People who bake pizza in a portable gas oven need somewhere outdoors to put it. A garden table is too low, and has no place for the gas cylinder or for the dough and tools. We want a wheeled stand that carries the oven at working height and the cylinder below it. It needs a set-down surface on each side that goes out of the way for storage, without tools, and cannot be pulled loose by accident. It must roll over a patio, lock in place and live outdoors in rain and sun.

It is sold in a flat carton and built by one person with at most two kinds of hand tool. It is a mid-priced product, 20,000 a year. The maker builds metal garden furniture. Hand work per stand must stay short, and the deburring barrels take only pieces under 300 mm.

| Target or limit | Value |
|---|---|
| Height of the oven's feet | 900 to 1,150 mm |
| Oven | 30 kg, centre of mass 200 mm above its feet |
| Oven's feet | four, round, 35 mm; centres 257 mm across, 357 mm front to back |
| Oven's fixing | central M8 x 1.25 thread, 20 mm deep, mouth 12 mm above the soles |
| Cylinder | 17 kg, 310 mm across, 460 mm tall; foot ring 200 or 310 mm |
| Each side surface | takes a 250 x 300 mm board; 5 kg in all, spread, tools included |
| Hanging tools | four, 1 kg each |
| Strength | no permanent bend at twice these loads |
| Stability, oven on | upright at 15° tilt, and under a 100 N push at the level of the oven's feet |
| Width in use | 1,300 mm at most |
| Doorway, surfaces put away | 850 mm |
| Carton, in plan | 550 x 650 mm |
| Mass of the stand | 25 kg at most |

**Design reasoning**

**What the stand has to survive**

Oven, cylinder, two loaded shelves and a stand of 21.65 kg make 78.65 kg, or 772 N. On uneven paving two opposite legs may carry it all, 386 N each. The other cases are the 100 N push, the 15° tilt and 5 kg on each shelf.

**Standing firm, yet fitting the carton**

1. *Splayed legs.* A swivel caster's wheel can trail 24 mm inward, so the base is narrower than the feet. Upright legs would need their axes about 275 mm from the middle to pass 15°, even with the stand's own mass taken at half height. A one-piece top reaching them would be 614 mm wide and as deep, too big for the carton. I lean the legs 15° along the diagonals instead. Their tops stand 170 mm to each side of the middle, their feet 342 mm.

2. *Legs in two lengths.* A leg is 944 mm long, more than the carton's diagonal. I split it 450 mm up. The tube ends butt and carry the weight. A 2 mm steel channel, spot-welded in the lower tube, reaches 70 mm into the upper one and takes the bending. One bolt pulls its back against the tube wall.

3. *Tube 60 x 30 x 1.2 mm, steel S235.* Its worst steady bending is at the lower brace bolt: 386 N x 55 mm = 21 N·m, over 2,270 mm³, gives 9 MPa. Strength is ample, but the wall is barely more than one turn of M6 thick, so the threads are rivet nuts. These also spare the owner any loose nuts.

**Stopping the legs from spreading**

4. *Four arms and the tray as a tie.* With its wheel trailing outward, a foot stands 268 mm outside the leg's top. The arms, 780 mm below that top, hold it with 386 x 268/780 = 133 N. Folded 2 mm steel arms run from each leg into sockets under the tray, so one set of pieces holds the legs and carries the cylinder. Two bolts a side, 25 mm apart, stop each ear from turning.

5. *Tray of 1.5 mm drawing steel.* Its two recesses locate the two foot rings, and a 6 mm hole drains the lowest floor. Skirts 28 mm deep stiffen the edges and are welded to the sockets.

**One top for oven, legs and shelves**

6. *Die-cast aluminium A380.* The top needs four dished seats, four angled knees and four bracket faces. Welded from sheet, it would take many pieces and a long jig job per stand. One casting with 3 mm walls brings them together, and 20,000 a year pays for the die. Each knee straddles its leg, and two ribs bear on the tube's end. The leg pockets and bracket seats are milled, because they are clamped faces.

7. *Oven screw.* A thumbscrew passes up through the frame into the oven's own thread and draws the feet into their seats. An O-ring in a loose spacer holds it when the oven is off. A 20° lead-in on its tip opens the ring without cutting it.

**Shelves that latch by their own weight**

8. *Slot and hook, no spring.* Folding stays would add links and pivots on both sides of each shelf. Lift-off shelves would have to be stored apart. Here each side rail has a slot on a shouldered bolt, and its nose presses up under a fixed pin 31 mm behind. A hook 4.4 mm high stops a straight pull. To fold, lift the outer edge about 8°, pull 18 mm and let the shelf swing down to 80.6° below its latched position, where the rail's sloping edge rests on the same pin.

9. *Brackets and rails of 3 mm steel.* Spread over a shelf, 5 kg adds about 25 N x 190/31 = 153 N to each pin. The pivot's shoulder seats on a welded nut, so tightening it leaves the rail free.

10. *Six acacia slats a shelf, 61 x 18 mm.* A board that swells 3% grows 1.8 mm, which the 5 mm gaps take. A single 391 mm panel would grow 12 mm against its screws.

11. *Pegs on the front rails.* Two a shelf hold the four tools.

**Holding the cylinder**

12. *Four polyester straps, 25 mm x 2 m, with cam buckles.* The tray's recesses only centre the cylinder. On its 200 mm ring, with its mass taken at half height, it would topple at a jolt of 100/230 = 0.43 g. One strap ties it to each leg, so they pull against each other both lengthwise and sideways. Each passes round the cylinder's far side and takes a full turn round its leg, under the splice bolt's head, which stops it from climbing the leaning tube. The worst jolt is straight away from one leg: at 1 g it puts 167 N x 230/275 = 140 N on that leg's strap, or 76 N in each of its two runs. The straps are packed loose and, like the cylinder, are not drawn.

**Making 20,000 a year**

- Top frame: die cast with 1° draft, milled, drilled, powder coated.
- Legs and cross bars: sawn and drilled in jigs. Straight mitres suit the saw.
- Arms, sockets, spigots, brackets and rails: progressive dies, one sheet thickness per piece. Arms and rails are too long for the barrels, so their edges are brushed.
- Tray: blanked, then recesses and skirts pressed in one tool; edges brushed.
- Brackets: the pivot hole is punched small and opened to 8.2 mm after the nut is welded on, so hole and thread line up.
- Slats: routed from planed boards, drilled and oiled.
- Pins, pegs, pivot bolts and thumbscrew: cold headed, with rolled threads where they have them. The spacer is turned.
- Welding comes before coating, rivet nuts after it.
- Bought: 75 mm braked casters rated 50 kg (the worst load is 39 kg), cylinder straps, screws, nuts, washers and O-ring.

**Building it**

1. The factory bolts the brackets to the frame, completes the shelves and puts the O-ring in the spacer.
2. The owner slides the arms into the tray: 8 bolts.
3. Lower legs to the arms: 16 bolts.
4. Upper legs over the spigots: 4 bolts.
5. Top frame: 16 bolts. Leave the earlier bolts loose until it is on, then tighten all 44.
6. Casters, then shelves on their pivot bolts.
7. Spacer, held down while the thumbscrew is twisted up through the ring.
8. Cylinder onto the tray, then a strap round it and each leg, all four pulled tight before the stand is rolled. All are undone to change the cylinder.

**Check against the brief**

- Foot height: met, 1,036 mm.
- Oven's feet and fixing: met. The seats are 257 x 357 mm apart, with flat floors about 36 mm across for the 35 mm feet. The screw reaches 18 mm into the thread.
- Cylinder: met for room, and strapped to the legs. The front opening is about 390 mm at the cylinder's top. The 200 mm ring settles on the rounded foot of the inner recess's slope.
- Board on each shelf: met, about 290 mm deep over a 300 mm width.
- Shelves not pulled loose by accident: missed. Once latched, the hook stops a straight pull, but a shelf left on the hook's crest can be knocked loose.
- Hanging tools: met. 10 N on a 17.6 mm lever gives about 16 MPa in a peg's thread, 32 at twice the load, against a yield of about 210.
- Strength, legs: met in the tubes, 19 MPa at twice the load, against 235. Foot plates, splices, arms and their joints are to be tested.
- Strength, casters: not shown. Twice the load puts 79 kg on one rated 50, so its maker must confirm that or a stronger one be chosen.
- Strength, tray: to be tested. Its stress under 170 N is estimated at 75 MPa with the skirts welded to the sockets and 380 MPa without, against a yield of about 200. Those welds must not be left out.
- Strength, top frame: to be tested.
- Strength, shelves: to be tested. The brackets are estimated at 76 MPa with the load spread, so 152 at twice. All 5 kg at one outer corner could bring one near yield.
- Tilt: met with the shelves empty or evenly loaded. With the stand's whole mass taken at its top, the common centre is 1,153 mm up; atan(318/1,153) = 15.4°. With 5 kg on one shelf alone, the centre moves 5 x 408/56.65 = 36 mm outward. That passes only if the stand's own centre lies below about 800 mm, which has to be worked out from its pieces, then tested.
- Push: met. It tips with 104 N·m, against 161 N·m holding.
- Width in use: met, 1,139 mm.
- Doorway: met, 747 mm over the legs, rolled lengthwise, or 843 mm if the caster pedals swing outward. The folded shelves lie within that.
- Carton: met. The frame with its brackets is about 460 x 535 mm.
- Mass: met, 21.65 kg, or about 22.1 kg with the straps.
- Hand tools: met, a 4 mm key and a 14 mm spanner. Building it alone is still to be tried.
- Patio: each caster's pedal locks wheel and swivel. Crossing paving joints fully loaded is to be tried.
- Rain and sun: not shown. The coating, above all inside the legs, has to be specified, then tried in salt spray and UV light.
- Hand work: not timed. Legs and cross bars are too long for the barrels as well; brushing, welding and 44 rivet nuts must be added up.
- Price: not costed. Pieces, labour and tools must be, before the die is ordered.

Still open:

- The shelves have no damper. A dropped one strikes its pins on a short lever and may leave a set. The blow has to be worked out, and a damper or rubber stops added if anything would bend. Until then, lower it by hand.

A trade-off I accept:

- Once the shelves are hung, the shelf-side leg bolts can only be reached with the key's short arm.

**Still to be changed**

The model that follows doesn't have this change yet, and it holds up the release:

1. *Hook.* Pushed in only to the hook's crest, a shelf can perch about 8° high, and a knock could then slide it outward and drop its load. A new crest shape alone won't cure it: a spread load presses the noses on their pins with 190/31, or about six times, its weight, and friction can hold them on any rounded top. What has to be worked out is a catch that closes by itself, or a second hook that stops a slipping shelf and whose own crest holds the shelf too steep to load. Either must clear the bracket, the pin and the leg's bolts through the whole swing, and be tried with a loaded shelf.

design.py (build123d, millimetres) builds the pieces and their assembly, and ends with product, the parts list, where each made piece names the folder of its shop programs. Part 1 of 2:

FILE: design.py
import math
from functools import cache

from build123d import *


# Layout: four arms on diagonals that start SPREAD in front of and behind the centre; s runs outward along an arm
HEIGHT, SPREAD, LEAN = 1039, 50, 15
FOOT_S, FOOT_Z = 485, 102
COS, TAN = math.cos(math.radians(LEAN)), math.tan(math.radians(LEAN))
ROOT2 = math.sqrt(2)
CORNERS = [(1, -1, -45), (1, 1, 45), (-1, 1, 135), (-1, -1, -135)]
ARMS = [Location((0, y * SPREAD, 0), (0, 0, turn)) for x, y, turn in CORNERS]
LEG = Location((FOOT_S, 0, FOOT_Z), (0, -LEAN, 0))
SIDES = [Rot(0, 0, 0), Rot(0, 0, 180)]
LOW, HIGH = (Align.CENTER, Align.CENTER, Align.MIN), (Align.CENTER, Align.CENTER, Align.MAX)

# Stock and fasteners
SHEET_T, ARM_T, PLATE_T = 1.5, 2, 3
FIT = 0.3  # room a side, for coat and tolerances, where pieces slide together
M6, M6_PITCH, M8, M8_PITCH, M10, M10_PITCH = 6, 1, 8, 1.25, 10, 1.5
M6_CLEAR, M6_WIDE = 6.6, 7  # clearance holes to ISO 273; the wide ones lie across bends, welds and saw cuts
WASHER_D, WASHER_BORE, WASHER_T = 14, 6.4, 1.6
NUT_D, NUT_L, NUT_HEAD_D, NUT_MOUTH = 9, 11.5, 10, 3  # rivet nut M6; its small countersunk head lies flush
NUT_HOLE = 9.2  # 9.06 once coated
NUT_SINK = (NUT_HOLE / 2, NUT_HEAD_D / 2, PLATE_T, 90)  # its countersunk hole: radii, depth and angle
BOLT_L, BOLT_PITCH = 14, 25
DRAIN_D = 6  # rain holes in seats, tray and feet

# Legs: lengths run up the leg from the middle of its foot
LEG_W, LEG_D, LEG_R = 60, 30, 3
LEG_T = 1.2
SPLICE, SPLICE_BOLT, LEG_TOP_Z = 450, 20, 1014
LEG_TOP = (LEG_TOP_Z - FOOT_Z) / COS
BRACE_BOLTS = [124 + i * BOLT_PITCH for i in range(2)]
TOP_BOLTS = [907 + i * BOLT_PITCH for i in range(2)]
CLAMP_HALF = LEG_W / 2 + FIT
SPIGOT_W, SPIGOT_D = 56.5, 26.5  # a channel that enters the tightest tube; the tube's weld bead lies in its open side
SPIGOT_SUNK, SPIGOT_REACH, SPIGOT_LEAD = 45, 70, 12
SPIGOT_X = LEG_T - LEG_D / 2  # its back lies on the wall that the splice bolt clamps
FOOT_D, FOOT_HOLE, FOOT_DRAIN_Y = 31, 11, 19  # the tube stands on its foot plate
FOOT_NUT_AF, FOOT_NUT_H = 17, 8  # DIN 928 M10

# Top frame
FRAME_HALF, FRAME_DEPTH, FRAME_REACH, FRAME_DROP = 33, 26, 300, 85
WALL, CHEEK_WALL, DRAFT, EDGE_R, BLEND_R = 3, 4.4, 1, 4, 2  # die-cast shell
FRONT_R, SIDE_R = 100, 160
BAY_X, BAY_Y = (FRAME_HALF + SIDE_R) * ROOT2 - SPREAD, (FRAME_HALF + FRONT_R) * ROOT2 + SPREAD
KNEE_R, CHEEK_END, CHEEK_R = 40, 894, 6
KNEE_FACE = 20  # the knee's wall stands 2 off the leg, as room for the cutter
POCKET_HALF, POCKET_R = 16.8, 5  # milled room for the leg between the cheeks
LEG_RIBS, TOOTH_L, TOOTH_H = (-16, 16), 10, 4  # ribs that bear on a leg's end and outer face; their teeth stand behind its inner edge
SEAM_S, SEAM_W, SEAM_DEPTH = 221, 1, 0.3  # seam line round an arm, where its knee begins
SEAT_S, SEAT_D, SEAT_DEPTH = 182, 44, 3  # seats of the oven's feet
BEAD_OUT, BEAD_IN, BEAD_S, BEAD_DEPTH, BEAD_TIP, BEAD_SLOPE = 25, 41, 145, 2, 6, 30  # stiffening bead
CENTRE_D = 11.5  # takes the spacer's step
PAD, PAD_CAST, PAD_S, PAD_L = 34.2, 35.1, 169, 70  # milled seat of the bracket
PAD_BOLTS_S, PAD_BOLT_Z, PAD_BOLT_L = (146, 196), 1023, 20
TONGUE_S, RIB_S, RIB_T, RIB_R = 178, 209, 4, 0.8  # tongue and cross rib that back a bracket's kink

# Tray and brace arms
TRAY_Z, TRAY_X, TRAY_Y, SKIRT = 266, 182, 232, 28
SKIRT_EAR = 2 * SHEET_T  # below its bend a skirt reaches on to the sockets, and is welded to them
RECESSES, RECESS_DEPTH, RECESS_RUN, RECESS_R = (335, 215), 6, 7, 5  # the inner floor takes a 200 mm cylinder foot ring
SOCKET_S, TRAY_BOLT_S, ARM_START = (145, 248), 237, 150
ARM_W, ARM_H, ARM_Z = 2 * (CLAMP_HALF + ARM_T), 25, TRAY_Z - SHEET_T
ARM_LIP, ARM_LIP_END = 7, 392  # return lips under the arm
EAR_HALF, EAR_Z, EAR_R, NECK_R = 12, 209, 4, 16  # past the lips the sides keep their full depth, to carry the leg's racking
SOCKET_W, SOCKET_H = ARM_W + 2 * (FIT + SHEET_T), ARM_H + 3 * FIT + SHEET_T

# Shelf brackets
PIVOT_X, PIVOT_Z, BRACKET_Y = 218, 1022, 173
BRACKET_END, BRACKET_LOW, BRACKET_R, BRACKET_TAPER = 230, 1001, 10, 30
HEEL_X, HEEL_Z = 208, 1015  # the outer corner slopes up, out of the way of the driver for the leg's bolt
BRACKET_LIP, LIP_NOTCH = 6, 7  # top lips, parted by a notch at the kink
KINK_X = BRACKET_Y - SPREAD + PAD * ROOT2
KINK_S = KINK_X * ROOT2 - PAD
PIN_D, PIN_L, PIN_BACK, PIN_HOLE = 8, 10, 31, 8.1  # stop pin, PIN_BACK inboard of the pivot, above the rail's nose
HEAD_D, PIN_HEAD, PIVOT_HEAD, PIVOT_THREAD, KEY_AF, KEY_DEPTH = 12, 2, 3.5, 11, 4, 2.2
PIVOT_NUT_AF, PIVOT_NUT_H = 10, 5  # DIN 928 M6
PIVOT_HOLE, PIVOT_LEAD = 8.2, 0.3  # the hole is cut after welding, in line with the nut's thread; a chamfer leads the shoulder in
FLOAT = 1  # a rail's room to either side
SHOULDER = 2 * PLATE_T + WASHER_T + 2 * FLOAT  # it is borne in the bracket's hole, seats on the bare nut and leaves the rail free
RELIEF_D, RELIEF_L = 4.7, 1.5  # undercut that lets the nut run up to the shoulder

# Shelves: sizes run outward and upward from the pivot; they rise by RISE degrees, against sag
RISE = 1
LIFT, PULL, FLIP, SLOT_W = 9, 18, 135.5, 8.6  # lift to unhook, pull along the slot, swing up until the ramp meets the bracket
SHELF = Location((PIVOT_X, 0, PIVOT_Z), (0, -RISE, 0))
RAIL_Y = BRACKET_Y + FLOAT + PLATE_T
RAIL_END, RAIL_TOP, RAIL_HEAD, RAIL_TAIL, RAIL_BELLY, RAIL_R, RAIL_LIP = 290, -7, 12, -34.5, -43, 12, 10
HOOK, CREST_R, NOSE_R, NOTCH_L, BELLY_CUT = 2.5, 1.5, 2.5, 9.6, -48  # hook behind the stop pin, with a lead-in of 45 degrees
FOLD = 45 + math.degrees(math.acos((-BELLY_CUT - PULL + PIN_D / ROOT2) / PIN_BACK / ROOT2))  # the sloping edge meets the stop pin
RAMP_FOOT, RAMP_L, RAMP_ANGLE, RAMP_LIP = 36, 29, 35, 5
LIP_START = 45  # a notch parts the ramp's lip from the long one
PEGS = [(110, -31.5), (250, -27.5)]
PEG_D, PEG_L, PEG_HEAD_D, PEG_HEAD, PEG_THREAD = 8, 16, 10, 3, 13
BARS, BAR_W, BAR_T, BAR_HALF = (75, 273), 25, 6, RAIL_Y - 2 * PLATE_T - RAIL_LIP
SLAT_W, SLAT_GAP, SLAT_T, SLAT_CORNER, SLAT_EDGE = 61, 5, 18, 3, 2
SHELF_HALF, SHELF_OUT, SHELF_IN, SHELF_R = 3 * SLAT_W + 2.5 * SLAT_GAP, 351.5, 36, 15
SHELF_SIDE = [(335, 146), (287, SHELF_HALF), (68, SHELF_HALF), (18, 143)]
SCREWS_Y = [(SLAT_W + SLAT_GAP) / 2, 1.5 * (SLAT_W + SLAT_GAP), 150]
SCREW_D, SCREW_L, SCREW_HOLE, PILOT_D, PILOT_DEPTH = 4, 20, 4.5, 2.8, 14.5

# Oven screw: M8, as in the oven's base
KNOB_D, KNOB_H, COLLAR_D, COLLAR_H, KNOB_THREAD, TIP_SHOWN = 18, 14, 15, 3, 30, 4  # the knob lies inside the frame
TIP_LEAD, TIP_ANGLE, TIP_R = 2, 20, 0.5  # lead-in with rounded edges that opens the O-ring, to ISO 3601-2
TIP_D = M8 - 2 * TIP_LEAD * math.tan(math.radians(TIP_ANGLE))
SPACER_D, SPACER_H = 15, 8
STEP_D, STEP_H, SPACER_BORE = 11, 2.5, 8.5  # the screw runs free in the bore
RING_BORE, RING_CORD, GROOVE_D, GROOVE_W = 7.5, 1.5, 10.4, 2  # O-ring in the spacer, squeezed 20% on the screw to hold it

# Casters: the wheel trails toward +x; races and brake spring lie inside the bought unit
WHEEL_D, WHEEL_W, TREAD, TRAIL, CASTER_TURN, AXLE_D = 75, 22, 7, 24, 22, 8
STEM_L, STEM_AF, CAP_D, CAP_Z, CAP_H, PLAY = 15, 14, 44, 84, 11, 0.1
FORK_W, FORK_T, FORK_TOP, CROWN_D, CROWN_Z = 33, 2, 81, 39, 73
PEDAL_X, PEDAL_Z, PEDAL_FROM, PEDAL_TO, PEDAL_SWING, PEDAL_PIN, SHOE, SHOE_R = 53, 70, 34, 79, 16.5, 5, (7, -8), 3


def leg_s(z, out=0):
    """Where the plane that lies `out` from a leg's axis passes the height z."""
    return FOOT_S - (z - FOOT_Z) * TAN + out / COS


def on_leg(length, out=0):
    """The (s, z) of a point given along a leg and outward from its axis."""
    point = (LEG * Pos(out, 0, length)).position
    return point.X, point.Z


def facing(point, way):
    return Plane(origin=point, z_dir=way).location


def outline(*corners):
    """A polygon; a third number rounds that corner."""
    with BuildSketch() as shape:
        with BuildLine():
            Polyline([corner[:2] for corner in corners], close=True)
        make_face()
        for x, y, *radius in corners:
            if radius:
                fillet(shape.vertices().sort_by_distance((x, y, 0))[0], radius[0])
    return shape.sketch


def flange(start, end, up, t, leg, angle=90):
    """A bend of inner radius t and a straight leg, on the sheet's edge from start to end. Seen from `up`, the sheet lies on the left."""
    start, end, up = Vector(start), Vector(end), Vector(up)
    along = (end - start).normalized()
    with BuildPart() as part:
        with BuildSketch(Plane(start, x_dir=along, z_dir=along.cross(up))):
            Rectangle((end - start).length, t, align=Align.MIN)
        revolve(axis=Axis(start + up * 2 * t, -along), revolution_arc=angle)
        if leg:
            way = along.cross(up).rotate(Axis((0, 0, 0), -along), angle)
            extrude(max(part.faces().filter_by(GeomType.PLANE), key=lambda f: f.normal_at().dot(way)), leg)
    return part.part


def turned(*corners):
    """A round piece from its half section (radius, height)."""
    with BuildPart() as part:
        with BuildSketch(Plane.XZ):
            add(outline(*corners))
        revolve(axis=Axis.Z)
    return part.part


def rolled_shank(d, pitch, length):
    """Half section of a rolled thread below z = 0; it stops one pitch short of the shoulder."""
    blank = (d - 0.65 * pitch) / 2
    return [(blank, 0), (blank, -pitch), (d / 2, -pitch), (d / 2, -length), (0, -length)]


# ---- Top frame (origin: the middle of its top face)

def cross(inset, reach, tip=0):
    """The frame's plan, drawn `inset` inside its top edge; its arms end at `reach` in corners of radius `tip`."""
    half, side_r, front_r = FRAME_HALF - inset, SIDE_R + inset, FRONT_R + inset
    side, front = BAY_X - side_r / ROOT2, BAY_Y - front_r / ROOT2
    with BuildSketch() as plan:
        with BuildLine() as side_line:
            bay = ThreePointArc((side, -side_r / ROOT2), (BAY_X - side_r, 0), (side, side_r / ROOT2))
            back = ThreePointArc((front_r / ROOT2, front), (0, BAY_Y - front_r), (-front_r / ROOT2, front))
            ends = [(ARMS[1] * Pos(reach, y)).position for y in (-half, half)]
            arm = FilletPolyline(bay @ 1, *ends, back @ 0, radius=tip) if tip else Polyline(bay @ 1, *ends, back @ 0)
            mirror(arm, Plane.YZ)
            add(side_line.line.rotate(Axis.Z, 180))
        make_face()
    return plan.sketch


def island(inset):
    """The star that the four round bays leave in the frame's middle."""
    with BuildSketch() as plan:
        add(outline((BAY_X, 0), (0, BAY_Y), (-BAY_X, 0), (0, -BAY_Y)))
        with Locations((BAY_X, 0), (-BAY_X, 0)):
            Circle(SIDE_R + inset, mode=Mode.SUBTRACT)
        with Locations((0, BAY_Y), (0, -BAY_Y)):
            Circle(FRONT_R + inset, mode=Mode.SUBTRACT)
        fillet(plan.vertices(), BEAD_TIP + BEAD_IN - inset)
    return plan.sketch


def bead(grow, top):
    """The star-shaped groove, widened by `grow` and sunk from the height `top`."""
    with BuildPart() as part:
        extrude(Plane.XY.offset(top).rotated((180, 0, 0)) * cross(BEAD_OUT - grow, BEAD_S + grow, BEAD_TIP + grow), BEAD_DEPTH, taper=BEAD_SLOPE)
        foot = BEAD_IN + grow - BEAD_DEPTH * math.tan(math.radians(BEAD_SLOPE))
        extrude(Plane.XY.offset(top - BEAD_DEPTH) * island(foot), BEAD_DEPTH, taper=BEAD_SLOPE, mode=Mode.SUBTRACT)
    return part.part


def level(part, z):
    """The level faces at the height z."""
    return part.faces().filter_by(Plane.XY).filter_by(lambda face: abs(face.center().Z - z) < 0.01)


def on_arms(shape):
    """A shape drawn at an arm in the stand's heights, at all four arms of the top frame."""
    return [Pos(0, 0, -HEIGHT) * arm * shape for arm in ARMS]


def frame_body(side_wall, top_wall, reach=FRAME_REACH):
    """The solid cross with its drafted sides and rounded knees, less the given walls."""
    top, face = HEIGHT - top_wall, KNEE_FACE - top_wall
    low = HEIGHT - FRAME_DROP
    with BuildPart() as knee:
        with BuildSketch(Plane.XZ):
            add(outline((SEAT_S, top), (leg_s(top, face), top, KNEE_R - top_wall), (leg_s(low, face), low),
                        (FRAME_REACH + 1, low), (FRAME_REACH + 1, HEIGHT + 1), (SEAT_S, HEIGHT + 1)))
        extrude(amount=LEG_W, both=True)
    with BuildPart() as body:
        with BuildSketch(Plane.XY.offset(-FRAME_DROP)):
            add(cross(side_wall - FRAME_DROP * math.tan(math.radians(DRAFT)), reach))
        extrude(amount=FRAME_DROP - top_wall, taper=DRAFT)
        add(on_arms(knee.part), mode=Mode.SUBTRACT)
        fillet(body.edges().filter_by(lambda e: e.center().Z > -top_wall - 0.01 and e.length > 2 * FRAME_HALF + EDGE_R), EDGE_R - top_wall)
    return body.part


@cache
def leg_ribs():
    """The ribs in all four knees, cut to the legs' level ends and outer faces."""
    tooth, low, out = leg_s(LEG_TOP_Z, -LEG_D / 2) - FIT, LEG_TOP_Z - TOOTH_H, KNEE_FACE - WALL / 2
    with BuildPart() as ribs:
        with BuildSketch(Plane.XY.offset(HEIGHT)), Locations([(RIB_S, y) for y in LEG_RIBS]):
            Rectangle(FRAME_REACH - RIB_S, RIB_T, align=(Align.MIN, Align.CENTER))
        extrude(amount=-FRAME_DROP, taper=DRAFT)
        with BuildSketch(Plane.XZ):
            add(outline((RIB_S, HEIGHT), (RIB_S, LEG_TOP_Z + 1), (tooth - TOOTH_L, LEG_TOP_Z + 1), (tooth - TOOTH_L / 2, low), (tooth - 1, low),
                        (tooth, LEG_TOP_Z), (leg_s(LEG_TOP_Z, LEG_D / 2), LEG_TOP_Z), on_leg(CHEEK_END + 2 * TOOTH_H, LEG_D / 2),
                        on_leg(CHEEK_END + TOOTH_H / 2, out), (leg_s(HEIGHT, out), HEIGHT)))
        extrude(amount=LEG_W, both=True, mode=Mode.INTERSECT)
    return on_arms(ribs.part)


def below_parting():
    """All that lies under the skirt's edge, the tongues, the ribs' teeth and the cheeks' ends."""
    skirt = HEIGHT - FRAME_DEPTH
    with BuildPart() as cheek:
        with BuildSketch(Plane.XZ):
            add(outline((SEAT_S, HEIGHT), (SEAT_S, skirt), (leg_s(skirt, -LEG_D / 2), skirt, CHEEK_R),
                        (*on_leg(CHEEK_END, -LEG_D / 2), EDGE_R), on_leg(CHEEK_END, 2 * KNEE_FACE), (FRAME_REACH, HEIGHT)))
        extrude(amount=LEG_W, both=True)
        with BuildSketch(Plane.XZ):
            add(outline((TONGUE_S, skirt), (TONGUE_S + skirt - BRACKET_LOW, BRACKET_LOW), (leg_s(BRACKET_LOW), BRACKET_LOW), (leg_s(skirt), skirt)))
        tongue = extrude(amount=LEG_W, mode=Mode.PRIVATE)
        add(split(tongue, Plane((0, 0, skirt), z_dir=(0, -1, 1)), mode=Mode.PRIVATE))
    hands = {1: cheek.part, -1: cheek.part.mirror(Plane.XZ)}
    with BuildPart() as part:
        with Locations((0, 0, -FRAME_DEPTH)):
            Box(2 * (FRAME_REACH + SPREAD), 2 * (FRAME_REACH + SPREAD), FRAME_DROP, align=HIGH)
        add([Pos(0, 0, -HEIGHT) * arm * hands[x * y] for (x, y, turn), arm in zip(CORNERS, ARMS)], mode=Mode.SUBTRACT)
        add(leg_ribs(), mode=Mode.SUBTRACT)
    return part.part


def pads(face):
    """The brackets' seats, as drafted blocks that stand out to `face`."""
    with BuildPart() as part:
        for (x, y, turn), arm in zip(CORNERS, ARMS):
            with BuildSketch(Plane(Pos(0, 0, BRACKET_LOW - HEIGHT) * arm)), Locations((PAD_S, -x * y * face)):
                Rectangle(PAD_L, WALL + 1, align=(Align.CENTER, Align.MIN if x * y > 0 else Align.MAX))
        extrude(amount=HEIGHT - BRACKET_LOW - EDGE_R, taper=DRAFT)
    return part.part


def seams():
    with BuildPart() as part:
        with Locations([arm * Pos(SEAM_S, 0) for arm in ARMS]):
            Box(SEAM_W, 2 * (FRAME_HALF + WALL), 2 * FRAME_DROP)
        add(frame_body(SEAM_DEPTH, SEAM_DEPTH), mode=Mode.SUBTRACT)
    return part.part


@cache
def frame_outside():
    with BuildPart() as part:
        add(frame_body(0, 0))
        add(seams(), mode=Mode.SUBTRACT)
        add(pads(PAD_CAST))
        add(bead(0, 0), mode=Mode.SUBTRACT)
        with Locations([arm * Pos(SEAT_S, 0) for arm in ARMS]):
            Cone(SEAT_D / 2 - SEAT_DEPTH, SEAT_D / 2, SEAT_DEPTH, align=HIGH, mode=Mode.SUBTRACT)
        fillet([edge for face in level(part, -BEAD_DEPTH) + level(part, -SEAT_DEPTH) for edge in face.edges()], BLEND_R)
    return part.part


@cache
def frame_room():
    with BuildPart() as part:
        add(frame_body(CHEEK_WALL, WALL))
        add(frame_body(WALL, WALL, RIB_S))
        add(bead(WALL / 2, -WALL), mode=Mode.SUBTRACT)
        with Locations([arm * Pos(SEAT_S, 0, -WALL) for arm in ARMS]):
            Cone(SEAT_D / 2 - SEAT_DEPTH + 1, SEAT_D / 2 + 1, SEAT_DEPTH, align=HIGH, mode=Mode.SUBTRACT)
        middle, ceiling = level(part, -WALL).sort_by(SortBy.AREA)
        fillet(middle.edges() + [edge for wire in ceiling.inner_wires() for edge in wire.edges()], BLEND_R)
        with BuildSketch(), Locations([arm * Pos(RIB_S, 0) for arm in ARMS]):
            Rectangle(RIB_T, 2 * FRAME_HALF)
        extrude(amount=-FRAME_DROP, taper=DRAFT, mode=Mode.SUBTRACT)
        fillet(part.edges(Select.NEW).filter_by(lambda edge: edge.center().Z > 1 - FRAME_DROP), RIB_R)
        for ribs in leg_ribs():
            add(ribs, mode=Mode.SUBTRACT)
            fillet(part.edges(Select.NEW), RIB_R)
    return part.part


def frame_holes():
    """Bolt holes through the side walls: the place of each on its outer face, and its diameter."""
    return [(Pos(0, 0, -HEIGHT) * place, d) for places, d in ((CHEEK_SEATS, M6_WIDE), (on_pads(PAD), M6_CLEAR)) for place in places]


def make_top_frame():
    with BuildPart() as pocket:
        with BuildSketch(Plane.XY.offset(LEG_TOP_Z)) as roof:
            with Locations([(leg_s(LEG_TOP_Z, POCKET_HALF) - POCKET_HALF - POCKET_R, side * (CLAMP_HALF - POCKET_R)) for side in (-1, 1)]):
                SlotCenterToCenter(2 * POCKET_HALF, 2 * POCKET_R)
        extrude(roof.sketch, LEG_W, dir=(0, 0, -1))
        extrude(roof.sketch, LEG_W, dir=(TAN, 0, -1))
    with BuildPart() as part:
        add(frame_outside())
        add([frame_room(), below_parting(), *on_arms(pocket.part)], mode=Mode.SUBTRACT)
        with Locations([arm * Pos(PAD_S, -x * y * (PAD + WALL / 2)) for (x, y, turn), arm in zip(CORNERS, ARMS)]):
            Box(PAD_L + 1, WALL, HEIGHT - BRACKET_LOW, align=HIGH, mode=Mode.SUBTRACT)
        with Locations([arm * Pos(SEAT_S, 0) for arm in ARMS]):
            Hole(DRAIN_D / 2)
        Hole(CENTRE_D / 2)
        for place, d in frame_holes():
            with Locations(place):
                Cylinder(d / 2, 4 * WALL, mode=Mode.SUBTRACT)
    return part.part


# ---- Legs (origin: on the axis, under the foot plate or at the splice; +x faces outward)

def leg_sides(lengths):
    return [facing((0, side * LEG_W / 2, z), (0, side, 0)) for z in lengths for side in (-1, 1)]


def tube(w, d, t, r, start, end):
    with BuildPart() as part:
        with BuildSketch(Plane.XY.offset(start)):
            RectangleRounded(d, w, r)
            RectangleRounded(d - 2 * t, w - 2 * t, r - t, mode=Mode.SUBTRACT)
        extrude(amount=end - start)
    return part.part


def make_lower_leg():
    with BuildPart() as part:
        add(tube(LEG_W, LEG_D, LEG_T, LEG_R, -LEG_D, SPLICE))
        split(bisect_by=Plane((0, 0, PLATE_T / COS), z_dir=(TAN, 0, 1)))
        with Locations(leg_sides(BRACE_BOLTS)):
            CounterSinkHole(*NUT_SINK)
    return part.part

def make_upper_leg():
    with BuildPart() as part:
        add(tube(LEG_W, LEG_D, LEG_T, LEG_R, 0, LEG_TOP - SPLICE + LEG_D))
        split(bisect_by=Plane((0, 0, LEG_TOP - SPLICE), z_dir=(TAN, 0, 1)), keep=Keep.BOTTOM)
        with Locations(leg_sides([z - SPLICE for z in TOP_BOLTS])):
            CounterSinkHole(*NUT_SINK)
        with Locations(facing((-LEG_D / 2, 0, SPLICE_BOLT), (-1, 0, 0))):
            Hole(M6_WIDE / 2, LEG_D / 2)
    return part.part

def make_spigot():  # origin: on its back, at the splice
    t, half = ARM_T, SPIGOT_W / 2
    with BuildPart() as part:
        with BuildSketch(Plane.XZ.offset(half)):
            add(outline((2 * t, -SPIGOT_SUNK), (SPIGOT_D, -SPIGOT_SUNK, t), (SPIGOT_D, SPIGOT_REACH - SPIGOT_LEAD, 2 * t),
                        (SPIGOT_D - SPIGOT_LEAD / 2, SPIGOT_REACH, 2 * t), (2 * t, SPIGOT_REACH)))
        extrude(amount=-t)
        add(flange((2 * t, -half, -SPIGOT_SUNK), (2 * t, -half, SPIGOT_REACH), (0, 1, 0), t, half - 2 * t))
        mirror(about=Plane.XZ)
        with Locations(facing((0, 0, SPLICE_BOLT), (-1, 0, 0))):
            CounterSinkHole(*NUT_SINK)
    return part.part


def make_foot_plate():
    with BuildPart() as part:
        with BuildSketch():
            RectangleRounded(FOOT_D, LEG_W, LEG_R)
            Circle(FOOT_HOLE / 2, mode=Mode.SUBTRACT)
            with Locations((0, FOOT_DRAIN_Y)):
                Circle(DRAIN_D / 2, mode=Mode.SUBTRACT)
        extrude(amount=PLATE_T)
    return part.part


# ---- Tray and brace arms (origin: on the top face, in the tray's middle or where the arm's diagonal starts)

def make_brace_arm():
    t, half = ARM_T, ARM_W / 2
    end = leg_s(ARM_Z, -LEG_D / 2) - FIT
    top, low, neck = ARM_Z - 2 * t, ARM_Z - ARM_H + 2 * t, ARM_Z - ARM_H
    with BuildPart() as part:
        with BuildSketch(Plane.XZ.offset(half)), Locations((0, -ARM_Z)):
            add(outline((ARM_START, top), (ARM_START, low), (ARM_LIP_END + 2 * t, low, EAR_R), (ARM_LIP_END + 8 * t, neck, EAR_R),
                        (leg_s(neck, -EAR_HALF), neck, NECK_R), (leg_s(EAR_Z, -EAR_HALF), EAR_Z, EAR_R),
                        (leg_s(EAR_Z, EAR_HALF), EAR_Z, EAR_R), (leg_s(top, EAR_HALF), top, EAR_HALF)))
            with Locations([on_leg(z) for z in BRACE_BOLTS]):
                Circle(M6_WIDE / 2, mode=Mode.SUBTRACT)
        extrude(amount=-t)
        with Locations(facing((TRAY_BOLT_S, -half, -ARM_H / 2), (0, -1, 0))):
            CounterSinkHole(*NUT_SINK)
        add(flange((ARM_START, -half, -2 * t), (end, -half, -2 * t), (0, 1, 0), t, half - 2 * t))
        add(flange((ARM_LIP_END, -half, low - ARM_Z), (ARM_START, -half, low - ARM_Z), (0, 1, 0), t, ARM_LIP))
        mirror(about=Plane.XZ)
    return part.part


def make_tray_socket():
    t, half, (start, end) = SHEET_T, SOCKET_W / 2 - 2 * SHEET_T, SOCKET_S
    with BuildPart() as part:
        with Locations((start, 0, -SOCKET_H)):
            Box(end - start, 2 * half, t, align=(Align.MIN, Align.CENTER, Align.MIN))
        add(flange((start, -half, -SOCKET_H), (end, -half, -SOCKET_H), (0, 0, 1), t, SOCKET_H - 2 * t))
        mirror(about=Plane.XZ)
        with Locations(facing((TRAY_BOLT_S, 0, -ARM_H / 2), (0, 1, 0))):
            Hole(M6_WIDE / 2)
    return part.part


def tray_deck():
    """The tray's flat top between its four bends, with a tongue over each socket."""
    x, y, half = TRAY_X - 2 * SHEET_T, TRAY_Y - 2 * SHEET_T, SOCKET_W / 2
    with BuildSketch() as deck:
        Rectangle(2 * x, 2 * y)
        with Locations([arm * Pos(SOCKET_S[1], 0) for arm in ARMS]):
            Rectangle(SOCKET_W, SOCKET_W, align=(Align.MIN, Align.CENTER), mode=Mode.SUBTRACT)
            RectangleRounded(SOCKET_W, 2 * half, SHEET_T, align=(Align.MAX, Align.CENTER))
    return deck.sketch


def skirt_edges():
    """The deck's four edges that carry a skirt; each stops one thickness short of the tongues."""
    x, y, clear = TRAY_X - 2 * SHEET_T, TRAY_Y - 2 * SHEET_T, SOCKET_W / ROOT2 + SHEET_T
    a, b = y - SPREAD - clear, x + SPREAD - clear
    return [((a, -y), (-a, -y)), ((-x, -b), (-x, b)), ((-a, y), (a, y)), ((x, b), (x, -b))]


def make_tray():
    t, rim = SHEET_T, RECESSES[0] / 2 + RECESS_RUN
    steps = [(d / 2 - run, -t / 2 - (i + k) * RECESS_DEPTH) for i, d in enumerate(RECESSES) for k, run in enumerate((0, RECESS_RUN))]
    with BuildPart() as part:
        with BuildSketch():
            add(tray_deck())
            Circle(rim, mode=Mode.SUBTRACT)
        extrude(amount=-t)
        with BuildSketch(Plane.XZ):
            with BuildLine():
                FilletPolyline((rim, -t / 2), *steps, (DRAIN_D / 2, steps[-1][1]), radius=RECESS_R)
            trace(line_width=t)
        revolve(axis=Axis.Z)
        for a, b in skirt_edges():
            add(flange(a, b, (0, 0, -1), t, 0))
            along = (Vector(b) - Vector(a)).normalized()
            out = along.cross(Vector(0, 0, -1))
            with BuildSketch(Plane((Vector(a) + Vector(b)) / 2 + out * t + Vector(0, 0, -2 * t), x_dir=along, z_dir=out)):
                Rectangle(math.dist(a, b) + 2 * SKIRT_EAR, SKIRT - 2 * t, align=(Align.CENTER, Align.MIN))
            extrude(amount=t)
    return part.part


# ---- Shelf brackets (origin: the kink, at the pivot's height) and rails (origin: the pivot, on the outer face)

@cache
def make_left_bracket(pivot_hole=PIVOT_HOLE):
    t, start, inward = PLATE_T, 2 * PLATE_T * math.tan(math.pi / 8), Vector(-1, 1).normalized()
    end, foot = BRACKET_END - KINK_X, KINK_S - PAD_S + PAD_L / 2
    top, low, toe = HEIGHT - 2 * t - PIVOT_Z, BRACKET_LOW - PIVOT_Z, HEIGHT - FRAME_DEPTH - PIVOT_Z
    with BuildPart() as part:
        with BuildSketch(Plane.XZ):
            add(outline((start, top), (start, low), (HEEL_X - KINK_X, low, BRACKET_R), (end, HEEL_Z - PIVOT_Z, BRACKET_R), (end, top)))
            with Locations((PIVOT_X - KINK_X, 0)):
                Circle(pivot_hole / 2, mode=Mode.SUBTRACT)
            with Locations((PIN_X - KINK_X, PIN_Z - PIVOT_Z)):
                Circle(PIN_HOLE / 2, mode=Mode.SUBTRACT)
        extrude(amount=-t)
        with BuildSketch(Plane((0, 0, 0), x_dir=inward, z_dir=(1, 1, 0))):
            add(outline((start, top), (start, low), (BRACKET_TAPER, low, BRACKET_R), (foot, toe, 2 * t), (foot, top)))
            with Locations([(KINK_S - s, PAD_BOLT_Z - PIVOT_Z) for s in PAD_BOLTS_S]):
                Circle(M6_CLEAR / 2, mode=Mode.SUBTRACT)
        extrude(amount=t)
        add(flange((start, 0, low), (start, 0, top), (0, 1, 0), t, 0, 45))
        add(flange((LIP_NOTCH, 0, top), (end, 0, top), (0, 1, 0), t, BRACKET_LIP))
        add(flange(*[inward * length + Vector(0, 0, top) for length in (foot, LIP_NOTCH)], Vector(1, 1).normalized(), t, BRACKET_LIP))
    return part.part


def make_right_bracket(pivot_hole=PIVOT_HOLE):
    return mirror(make_left_bracket(pivot_hole), Plane.XZ)


@cache
def make_left_rail():
    t, top, throat = PLATE_T, RAIL_TOP - 2 * PLATE_T, NOTCH_L / 2 - PIN_BACK
    hook = throat - NOTCH_L
    nose = (BELLY_CUT + hook - HOOK) / 2
    up_ramp = Vector(-1, 0).rotate(Axis.Z, -RAMP_ANGLE)
    ramp = [tuple(Vector(RAMP_FOOT, top) + up_ramp * length)[:2] for length in (t, RAMP_L)]
    with BuildPart() as part:
        with BuildSketch(Plane.XZ):
            add(outline((hook, HOOK, CREST_R), (nose, BELLY_CUT - nose, NOSE_R), (BELLY_CUT - RAIL_BELLY, RAIL_BELLY, RAIL_R),
                        (RAIL_END, RAIL_TAIL, RAIL_R), (RAIL_END, top), (RAMP_FOOT, top), ramp[1], (ramp[1][0] - t, ramp[1][1], 1.5),
                        (ramp[1][0] - 2 * t, RAIL_HEAD, t), (throat, RAIL_HEAD, SLOT_W), (throat, -PIN_D / 2, NOSE_R), (hook, -PIN_D / 2, NOSE_R)))
            with Locations((-PULL / 2, 0)):
                SlotOverall(PULL + PIN_D, SLOT_W, mode=Mode.SUBTRACT)
            with Locations(PEGS):
                Circle(M6_CLEAR / 2, mode=Mode.SUBTRACT)
        extrude(amount=-t)
        add(flange((LIP_START, 0, top), (RAIL_END, 0, top), (0, 1, 0), t, RAIL_LIP))
        add(flange(*[(x, 0, z) for x, z in ramp[::-1]], (0, 1, 0), t, RAMP_LIP))
    return part.part


def make_right_rail():
    return mirror(make_left_rail(), Plane.XZ)


def make_cross_bar():
    with BuildPart() as part:
        Box(BAR_W, 2 * BAR_HALF, BAR_T, align=LOW)
        with Locations([(0, side * y, BAR_T) for y in SCREWS_Y for side in (-1, 1)]):
            CounterSinkHole(SCREW_HOLE / 2, SCREW_D, counter_sink_angle=90)
    return part.part


# ---- Slats (origin: just below the pivot, in the middle of the shelf, on the underside)

def slat_plan(row, hand):
    """Row 0 lies next to the shelf's middle; hand -1 is left, seen from the shelf's outer end."""
    near = SLAT_GAP / 2 + row * (SLAT_W + SLAT_GAP)
    with BuildSketch() as plan:
        with BuildLine():
            side = Polyline(SHELF_SIDE)
            other = mirror(side, Plane.XZ)
            for (x, y), middle in ((SHELF_SIDE[0], SHELF_OUT), (SHELF_SIDE[-1], SHELF_IN)):
                ThreePointArc((x, -y), (middle, 0), (x, y))
        make_face()
        fillet(plan.vertices().filter_by(lambda v: v.X > SHELF_IN), SHELF_R)
        fillet(plan.vertices().group_by(Axis.X)[0], 2 * SLAT_CORNER)
        with Locations((0, hand * (near + SLAT_W / 2))):
            Rectangle(3 * SHELF_OUT, SLAT_W, mode=Mode.INTERSECT)
        fillet(plan.vertices().filter_by(lambda v: abs(v.Y) < SHELF_HALF - 1 and min(abs(abs(v.Y) - y) for y in (near, near + SLAT_W)) < 0.01), SLAT_CORNER)
    return plan.sketch


def slat(row, hand):
    with BuildPart() as part:
        extrude(slat_plan(row, hand), SLAT_T, dir=(0, 0, 1))
        fillet(part.edges().filter_by(Plane.XY), SLAT_EDGE)
        with Locations([(x, hand * SCREWS_Y[row]) for x in BARS]):
            Cylinder(PILOT_D / 2, PILOT_DEPTH, align=LOW, mode=Mode.SUBTRACT)
    return part.part


def make_left_inner_slat():
    return slat(0, -1)


def make_left_middle_slat():
    return slat(1, -1)


def make_left_outer_slat():
    return slat(2, -1)


def make_right_inner_slat():
    return slat(0, 1)


def make_right_middle_slat():
    return slat(1, 1)


def make_right_outer_slat():
    return slat(2, 1)


# ---- Headed and turned pieces (origin: the face that bears on the work; the shank points down)

def shouldered(d, length, head_d, head, thread, lead=0):
    """Half section of a screw with a plain shoulder, chamfered by `lead`, and an M6 tail."""
    end = [(d / 2, lead), (d / 2 - lead, 0)] if lead else [(d / 2, 0)]
    return [(0, length + head), (head_d / 2, length + head, 1), (head_d / 2, length), (d / 2, length, 0.2), *end, *rolled_shank(M6, M6_PITCH, thread)]


STOP_PIN = [(0, PIN_HEAD), (HEAD_D / 2, PIN_HEAD, 0.8), (HEAD_D / 2, 0), (PIN_D / 2, 0), (PIN_D / 2, -PIN_L, 0.8), (0, -PIN_L)]
PIVOT_BOLT = shouldered(PIN_D, SHOULDER, HEAD_D, PIVOT_HEAD, PIVOT_THREAD, PIVOT_LEAD)
PEG = shouldered(PEG_D, PEG_L, PEG_HEAD_D, PEG_HEAD, PEG_THREAD)
THUMBSCREW = [(0, COLLAR_H + KNOB_H), (KNOB_D / 2, COLLAR_H + KNOB_H, 1), (KNOB_D / 2, COLLAR_H, 0.5), (COLLAR_D / 2, COLLAR_H, 0.5), (COLLAR_D / 2, 0),
              *rolled_shank(M8, M8_PITCH, KNOB_THREAD)]


def with_socket(section):
    with BuildPart() as part:
        add(turned(*section))
        with BuildSketch(Plane.XY.offset(section[0][1])):
            RegularPolygon(KEY_AF / 2, 6, major_radius=False)
        extrude(amount=-KEY_DEPTH, mode=Mode.SUBTRACT)
    return part.part


def make_stop_pin():
    return turned(*STOP_PIN)


def make_pivot_bolt():
    with BuildPart() as part:
        add(with_socket(PIVOT_BOLT))
        with Locations((0, 0, -RELIEF_L)):
            add(ring(PIN_D, RELIEF_D, RELIEF_L), mode=Mode.SUBTRACT)
    return part.part


def make_peg():
    return with_socket(PEG)


def make_thumbscrew():  # the knob's knurl is rolled but not drawn
    with BuildPart() as part:
        add(turned(*THUMBSCREW))
        tip = level(part, -KNOB_THREAD)[0]
        chamfer(tip.edges(), (M8 - TIP_D) / 2, TIP_LEAD, reference=tip)
        fillet(part.faces().filter_by(GeomType.CONE).edges().filter_by(GeomType.CIRCLE), TIP_R)
    return part.part


def ring(outside, bore, high, sides=None):
    with BuildPart() as part:
        with BuildSketch():
            RegularPolygon(outside / 2, sides, major_radius=False, rotation=45 * (sides == 4)) if sides else Circle(outside / 2)
            Circle(bore / 2, mode=Mode.SUBTRACT)
        extrude(amount=high)
    return part.part


def make_spacer():
    with BuildPart() as part:
        Cylinder(SPACER_D / 2, SPACER_H, align=LOW)
        Cylinder(STEP_D / 2, STEP_H, align=HIGH)
        chamfer(part.edges().filter_by(GeomType.CIRCLE).sort_by(Axis.Z)[0], FIT)
        Hole(SPACER_BORE / 2)
        with Locations((0, 0, SPACER_H / 2)):
            Cylinder(GROOVE_D / 2, GROOVE_W, mode=Mode.SUBTRACT)
    return part.part


# ---- Bought pieces

def button_head(length):  # ISO 7380 M6
    return with_socket([(0, 3.3), (3.6, 3.3, 3), (5.25, 1.2, 1), (5.25, 0), (M6 / 2, 0), (M6 / 2, -length), (0, -length)])


def make_bolt():
    return button_head(BOLT_L)


def make_bracket_bolt():
    return button_head(PAD_BOLT_L)


def make_washer():
    return ring(WASHER_D, WASHER_BORE, WASHER_T)


def make_pivot_washer():  # ISO 7089 M8
    return ring(16, 8.4, WASHER_T)


def make_lock_nut():  # ISO 7040 M6
    with BuildPart() as part:
        add(ring(10, M6, 5.2, sides=6))
        add(turned((M6 / 2, 5.2), (4.7, 5.2), (4, 7), (M6 / 2, 7)))
    return part.part


def make_foot_nut():
    return ring(FOOT_NUT_AF, M10, FOOT_NUT_H, sides=4)


def make_pivot_nut():
    return ring(PIVOT_NUT_AF, M6, PIVOT_NUT_H, sides=4)


def make_rivet_nut():  # its bulge behind the wall is left out
    return turned((M6_CLEAR / 2, 0), (NUT_HEAD_D / 2, 0), (NUT_D / 2, (NUT_D - NUT_HEAD_D) / 2), (NUT_D / 2, -NUT_L),
                  (M6 / 2, -NUT_L), (M6 / 2, -NUT_MOUTH), (M6_CLEAR / 2, -NUT_MOUTH))


def make_o_ring():
    return Torus((RING_BORE + RING_CORD) / 2, RING_CORD / 2)


def make_wood_screw():
    r = SCREW_D / 2
    return turned((0, 0), (SCREW_D, 0), (r, -r), (r, 1.2 * SCREW_D - SCREW_L), (0.15, -SCREW_L), (0, -SCREW_L))


def make_caster_stem():
    top, r = CAP_Z + CAP_H, CAP_D / 2
    with BuildPart() as part:
        add(turned((0, FOOT_Z + STEM_L), (M10 / 2, FOOT_Z + STEM_L), (M10 / 2, top), (r - 5, top, 6), (r, CAP_Z + 2, 2), (r, CAP_Z),
                   (M10 / 2, CAP_Z), (M10 / 2, FORK_TOP - FORK_T), (M10, FORK_TOP - FORK_T), (M10, FORK_TOP - 2 * FORK_T), (0, FORK_TOP - 2 * FORK_T)))
        with BuildSketch(Plane.XY.offset(top)):
            RegularPolygon(STEM_AF / 2, 6, major_radius=False)
        extrude(amount=FOOT_Z - top)
    return part.part


def make_caster_fork():
    axle, r = WHEEL_D / 2, CROWN_D / 2
    with BuildPart() as part:
        with BuildSketch(Plane.XZ):
            add(outline((-r + 5, FORK_TOP), (-r + 5, CROWN_Z - 2, 10), (TRAIL - 5, axle - 9, 7), (TRAIL + 9, axle - 9, 7), (TRAIL + 10, PEDAL_Z - 8, 5),
                        (PEDAL_X + 8, PEDAL_Z - 8, 7.5), (PEDAL_X + 8, PEDAL_Z + 8, 7.5), (PEDAL_FROM + 6, PEDAL_Z + 8), (PEDAL_FROM + 4, FORK_TOP)))
        extrude(amount=FORK_W / 2, both=True)
        with Locations((0, 0, CROWN_Z)):
            Cylinder(r, CAP_Z - CROWN_Z - PLAY, align=LOW)
        with Locations((2 * FORK_T - r + 3, 0, FORK_TOP - FORK_T + PLAY)):
            Box(2 * PEDAL_TO, FORK_W - 2 * FORK_T, FORK_TOP, align=(Align.MIN, Align.CENTER, Align.MAX), mode=Mode.SUBTRACT)
        Cylinder(M10 / 2 + PLAY, FOOT_Z, align=LOW, mode=Mode.SUBTRACT)
        for x, z, d in ((TRAIL, axle, AXLE_D), (PEDAL_X, PEDAL_Z, PEDAL_PIN)):
            with Locations(facing((x, 0, z), (0, 1, 0))):
                Cylinder(d / 2, FORK_W + FORK_T)
    return part.part


def make_caster_wheel():
    r, half, hub, bore = WHEEL_D / 2, WHEEL_W / 2, FORK_W / 2 - FORK_T - 2 * PLAY, AXLE_D / 2 + PLAY
    side = [(bore, hub), (AXLE_D, hub), (AXLE_D + 1, half / 2, 2), (r - 12, half / 2, 2), (r - 10, half, 1), (r - TREAD, half)]
    return turned(*side, *[(x, -z, *radius) for x, z, *radius in side[::-1]])


def make_caster_tread():
    r, half = WHEEL_D / 2, WHEEL_W / 2
    return turned((r - TREAD, half), (r, half, 4), (r, -half, 4), (r - TREAD, -half))


def make_caster_pedal():  # origin: its pivot
    top, half, length = FORK_TOP - PEDAL_Z, FORK_W / 2 - FORK_T - 2 * PLAY, PEDAL_TO - PEDAL_X
    with BuildPart() as part:
        with BuildSketch(Plane.XY.offset(top)):
            add(outline((PEDAL_FROM - PEDAL_X, -half), (length, -half, half - 1), (length, half, half - 1), (PEDAL_FROM - PEDAL_X, half)))
        extrude(amount=PLATE_T)
        with Locations([(length - x, 0, top + PLATE_T) for x in (6, 11, 16)]):
            Box(2, 1.2 * half, 2)
        with BuildSketch(Plane.XZ):
            add(outline((-4, top), (-4, -2.5, 3), SHOE, (SHOE[0], top)))
            with Locations(SHOE):
                Circle(SHOE_R)
            Circle(PEDAL_PIN / 2 + PLAY, mode=Mode.SUBTRACT)
        extrude(amount=half, both=True)
    return part.part


# ---- Places of the copies

def across(half, lengths):
    """Places on both narrow sides of all four legs."""
    return [arm * LEG * facing((0, side * half(z), z), (0, side, 0)) for arm in ARMS for z in lengths for side in (-1, 1)]


def in_sockets(half):
    return [arm * facing((TRAY_BOLT_S, side * half, ARM_Z - ARM_H / 2), (0, side, 0)) for arm in ARMS for side in (-1, 1)]


def at_splices(x):
    return [arm * LEG * facing((x, 0, SPLICE + SPLICE_BOLT), (-1, 0, 0)) for arm in ARMS]


def on_brackets(x, y, z, way=1):
    return [facing((i * x, j * y, z), (0, way * j, 0)) for i, j, turn in CORNERS]

def on_pads(half):
    return [arm * facing((s, -x * y * half, PAD_BOLT_Z), (0, -x * y, 0)) for (x, y, turn), arm in zip(CORNERS, ARMS) for s in PAD_BOLTS_S]


def cheek_half(length):
    return FRAME_HALF + (HEIGHT - on_leg(length)[1] + WASHER_D / 2) * math.tan(math.radians(DRAFT))


PIN_X, _, PIN_Z = (SHELF * Pos(-PIN_BACK, 0, 0)).position
CHEEK_SEATS = across(cheek_half, TOP_BOLTS)
BOLT_SEATS = in_sockets(SOCKET_W / 2) + across(lambda z: ARM_W / 2, BRACE_BOLTS) + at_splices(-LEG_D / 2) + CHEEK_SEATS

NUT_SEATS = (in_sockets(ARM_W / 2) + across(lambda z: LEG_W / 2, BRACE_BOLTS) + at_splices(SPIGOT_X) + across(lambda z: LEG_W / 2, TOP_BOLTS))
PAD_SEATS = on_pads(PAD + PLATE_T)
SHELVES = [side * SHELF for side in SIDES]
PEG_SEATS = [shelf * facing((x, y * RAIL_Y, z), (0, y, 0)) for shelf, y in zip(SHELVES, (-1, 1)) for x, z in PEGS]
WASHER_SEATS = BOLT_SEATS + PEG_SEATS + PAD_SEATS
SKIRT_INSIDE = FRAME_HALF - WALL + (HEIGHT - PAD_BOLT_Z - M6) * math.tan(math.radians(DRAFT))
LOCK_NUT_SEATS = [seat * Rot(180, 0, 0) for seat in [seat * Pos(0, 0, -PLATE_T) for seat in PEG_SEATS] + on_pads(SKIRT_INSIDE)]
FEET = [arm * Pos(leg_s(FOOT_Z + PLATE_T), 0) for arm in ARMS]
CASTERS = [Location(foot.position, (0, 0, -y * (90 + x * CASTER_TURN))) for foot, (x, y, turn) in zip(FEET, CORNERS)]
AXLES = [caster * facing((TRAIL, 0, WHEEL_D / 2), (0, 1, 0)) for caster in CASTERS]

if __name__ == "__main__":
    lower_leg, upper_leg, spigot, foot_plate = make_lower_leg(), make_upper_leg(), make_spigot(), make_foot_plate()
    brace_arm, socket, cross_bar = make_brace_arm(), make_tray_socket(), make_cross_bar()
    stop_pin, pivot_bolt, peg = make_stop_pin(), make_pivot_bolt(), make_peg()
    bolt, washer, rivet_nut, wood_screw = make_bolt(), make_washer(), make_rivet_nut(), make_wood_screw()
    stem, fork, wheel, pedal = make_caster_stem(), make_caster_fork(), make_caster_wheel(), make_caster_pedal()
    boards = [shelf * Pos(0, 0, RAIL_TOP) for shelf in SHELVES]

    def copies(piece, places):
        return [place * piece for place in places]

    assembly = Compound(children=[
        Pos(0, 0, TRAY_Z) * make_tray(),  # Tray-1
        *copies(socket, [arm * Pos(0, 0, ARM_Z) for arm in ARMS]),  # Tray socket
        *copies(brace_arm, [arm * Pos(0, 0, ARM_Z) for arm in ARMS]),  # Brace arm
        *copies(lower_leg, [arm * LEG for arm in ARMS]),  # Lower leg
        *copies(foot_plate, [foot * Pos(0, 0, FOOT_Z) for foot in FEET]),  # Foot plate
        *copies(make_foot_nut(), [foot * Pos(0, 0, FOOT_Z + PLATE_T) for foot in FEET]),  # Foot nut
        *copies(spigot, [arm * LEG * Pos(SPIGOT_X, 0, SPLICE) for arm in ARMS]),  # Spigot
        *copies(upper_leg, [arm * LEG * Pos(0, 0, SPLICE) for arm in ARMS]),  # Upper leg
        Pos(0, 0, HEIGHT) * make_top_frame(),  # Top frame-1
        *copies(make_left_bracket(), [side * Pos(KINK_X, -BRACKET_Y, PIVOT_Z) for side in SIDES]),  # Left bracket
        *copies(make_right_bracket(), [side * Pos(KINK_X, BRACKET_Y, PIVOT_Z) for side in SIDES]),  # Right bracket
        *copies(stop_pin, on_brackets(PIN_X, BRACKET_Y - PLATE_T, PIN_Z, -1)),  # Stop pin
        *copies(make_pivot_nut(), on_brackets(PIVOT_X, BRACKET_Y - PLATE_T, PIVOT_Z, -1)),  # Pivot nut
        *copies(rivet_nut, NUT_SEATS),  # Rivet nut
        *copies(washer, WASHER_SEATS),  # Washer
        *copies(bolt, [seat * Pos(0, 0, WASHER_T) for seat in BOLT_SEATS]),  # Bolt
        *copies(make_bracket_bolt(), [seat * Pos(0, 0, WASHER_T) for seat in PAD_SEATS]),  # Bracket bolt
        *copies(make_left_rail(), [shelf * Pos(0, -RAIL_Y, 0) for shelf in SHELVES]),  # Left rail
        *copies(make_right_rail(), [shelf * Pos(0, RAIL_Y, 0) for shelf in SHELVES]),  # Right rail
        *copies(cross_bar, [board * Pos(x, 0, 0) * Rot(0, 180, 0) for board in boards for x in BARS]),  # Cross bar
        *copies(make_left_inner_slat(), boards),  # Left inner slat
        *copies(make_left_middle_slat(), boards),  # Left middle slat
        *copies(make_left_outer_slat(), boards),  # Left outer slat
        *copies(make_right_inner_slat(), boards),  # Right inner slat
        *copies(make_right_middle_slat(), boards),  # Right middle slat
        *copies(make_right_outer_slat(), boards),  # Right outer slat
        *copies(wood_screw, [board * facing((x, side * y, -BAR_T), (0, 0, -1)) for board in boards for x in BARS for y in SCREWS_Y for side in (-1, 1)]),  # Wood screw
        *copies(peg, [seat * Pos(0, 0, WASHER_T) for seat in PEG_SEATS]),  # Peg
        *copies(make_lock_nut(), LOCK_NUT_SEATS),  # Lock nut
        *copies(make_pivot_washer(), on_brackets(PIVOT_X, RAIL_Y + FLOAT / 2, PIVOT_Z)),  # Pivot washer
        *copies(pivot_bolt, on_brackets(PIVOT_X, BRACKET_Y - PLATE_T, PIVOT_Z)),  # Pivot bolt
        Pos(0, 0, HEIGHT) * make_spacer(),  # Spacer-1
        Pos(0, 0, HEIGHT + SPACER_H / 2) * make_o_ring(),  # O-ring-1
        Pos(0, 0, HEIGHT - WALL) * Rot(180, 0, 0) * make_thumbscrew(),  # Thumbscrew-1
        *copies(stem, CASTERS),  # Caster stem
        *copies(fork, CASTERS),  # Caster fork
        *copies(wheel, AXLES),  # Caster wheel
        *copies(make_caster_tread(), AXLES),  # Caster tread
        *copies(pedal, [caster * Pos(PEDAL_X, 0, PEDAL_Z) for caster in CASTERS]),  # Caster pedal
    ])

    def names(piece, *numbers):
        return [f"{piece}-{n}" for n in numbers]

    def way(place, local=(0, 0, 1)):
        return [round(v, 6) for v in (place * Pos(*local)).position - place.position]

    def put(copies, direction=None, travel=30):
        return {"put": copies, "from": direction, "travel": travel} if direction else {"put": copies}

    def fit(piece, seats, numbers, travel=20):
        """Steps that bring fasteners in along their own axes."""
        batches = {}
        for n in numbers:
            batches.setdefault(tuple(way(seats[n - 1])), []).append(f"{piece}-{n}")
        return [put(batch, list(direction), travel) for direction, batch in batches.items()]

    def bolt_up(joint):
        numbers = [n for i in FOUR for n in at(joint, i)]
        return fit("Washer", BOLT_SEATS, numbers) + fit("Bolt", BOLT_SEATS, numbers)

    def at(joint, i):
        """The numbers of the bolts and rivet nuts of one joint at corner i."""
        first, count = {"socket": (1, 2), "brace": (9, 4), "splice": (25, 1), "top": (29, 4)}[joint]
        return range(first + count * (i - 1), first + count * i)

    FOUR, UP, DOWN = range(1, 5), [0, 0, 1], [0, 0, -1]
    BRACKETS = ["Left bracket-1", "Right bracket-1", "Left bracket-2", "Right bracket-2"]
    SLATS = [f"{hand} {row} slat" for hand in ("Left", "Right") for row in ("inner", "middle", "outer")]
    HOSTS = {"socket": "Brace arm", "brace": "Lower leg", "splice": "Spigot", "top": "Upper leg"}
    HANDS = {1: "right shelf", 2: "left shelf"}
    STEEL, STAINLESS, BLACK, DARK = "mild steel S235", "stainless steel 304", "#1c1c1c paint", "blackened steel"
    CASTER = "swivel caster 75 mm with polyurethane tread and total brake, stem M10 x 15, 50 kg"

    def made(pieces, material, finish, **more):
        return {piece: {"folder": piece.lower().replace(" ", "_"), "material": material, "finish": finish, **more} for piece in pieces}

    def thread(male, d, pitch, start, end):
        return {"threads": [{"male": male, "d": d, "pitch": pitch, "from": [0, 0, start], "to": [0, 0, end]}]}

    def shelf_body(k):
        return [*[f"{piece}-{k}" for piece in ["Left rail", "Right rail", *SLATS]], *names("Cross bar", 2 * k - 1, 2 * k),
                *names("Wood screw", *range(12 * k - 11, 12 * k + 1)), *names("Peg", 2 * k - 1, 2 * k),
                *names("Lock nut", 2 * k - 1, 2 * k), *names("Washer", 43 + 2 * k, 44 + 2 * k)]

    def shelf_steps(k):
        up, across, pegs = way(SHELVES[k - 1]), way(SHELVES[k - 1], (0, 1, 0)), (2 * k - 1, 2 * k)
        down = [-v for v in up]
        return [put([f"Left rail-{k}"]), put(names("Cross bar", *pegs), up), put([f"Right rail-{k}"], across),
                put([f"{piece}-{k}" for piece in SLATS], up), put(names("Wood screw", *range(12 * k - 11, 12 * k + 1)), down),
                *fit("Washer", WASHER_SEATS, [44 + n for n in pegs]), *fit("Peg", PEG_SEATS, pegs), *fit("Lock nut", LOCK_NUT_SEATS, pegs)]

    def corner_groups(i):
        arm, (x, y, turn) = ARMS[i - 1], CORNERS[i - 1]
        up = way(arm * LEG)
        return [
            {"group": f"foot {i}", "steps": [put([f"Foot plate-{i}"]), put([f"Foot nut-{i}"], UP)]},
            {"group": f"lower leg {i}", "steps": [put([f"Lower leg-{i}"]), put([f"@foot {i}"], [-v for v in up]), put([f"Spigot-{i}"], up, 60),
                                                  *fit("Rivet nut", NUT_SEATS, [*at("brace", i), *at("splice", i)])]},
            {"group": f"upper leg {i}", "steps": [put([f"Upper leg-{i}"]), *fit("Rivet nut", NUT_SEATS, at("top", i))]},
            {"group": f"arm {i}", "steps": [put([f"Brace arm-{i}"]), *fit("Rivet nut", NUT_SEATS, at("socket", i))]},
            {"group": f"bracket {i}", "steps": [put([BRACKETS[i - 1]]), put([f"Stop pin-{i}", f"Pivot nut-{i}"], [0, -y, 0], 15)]},
        ]

    product = {
        "name": "Oven stand with folding side shelves",
        "yearly": 20000,
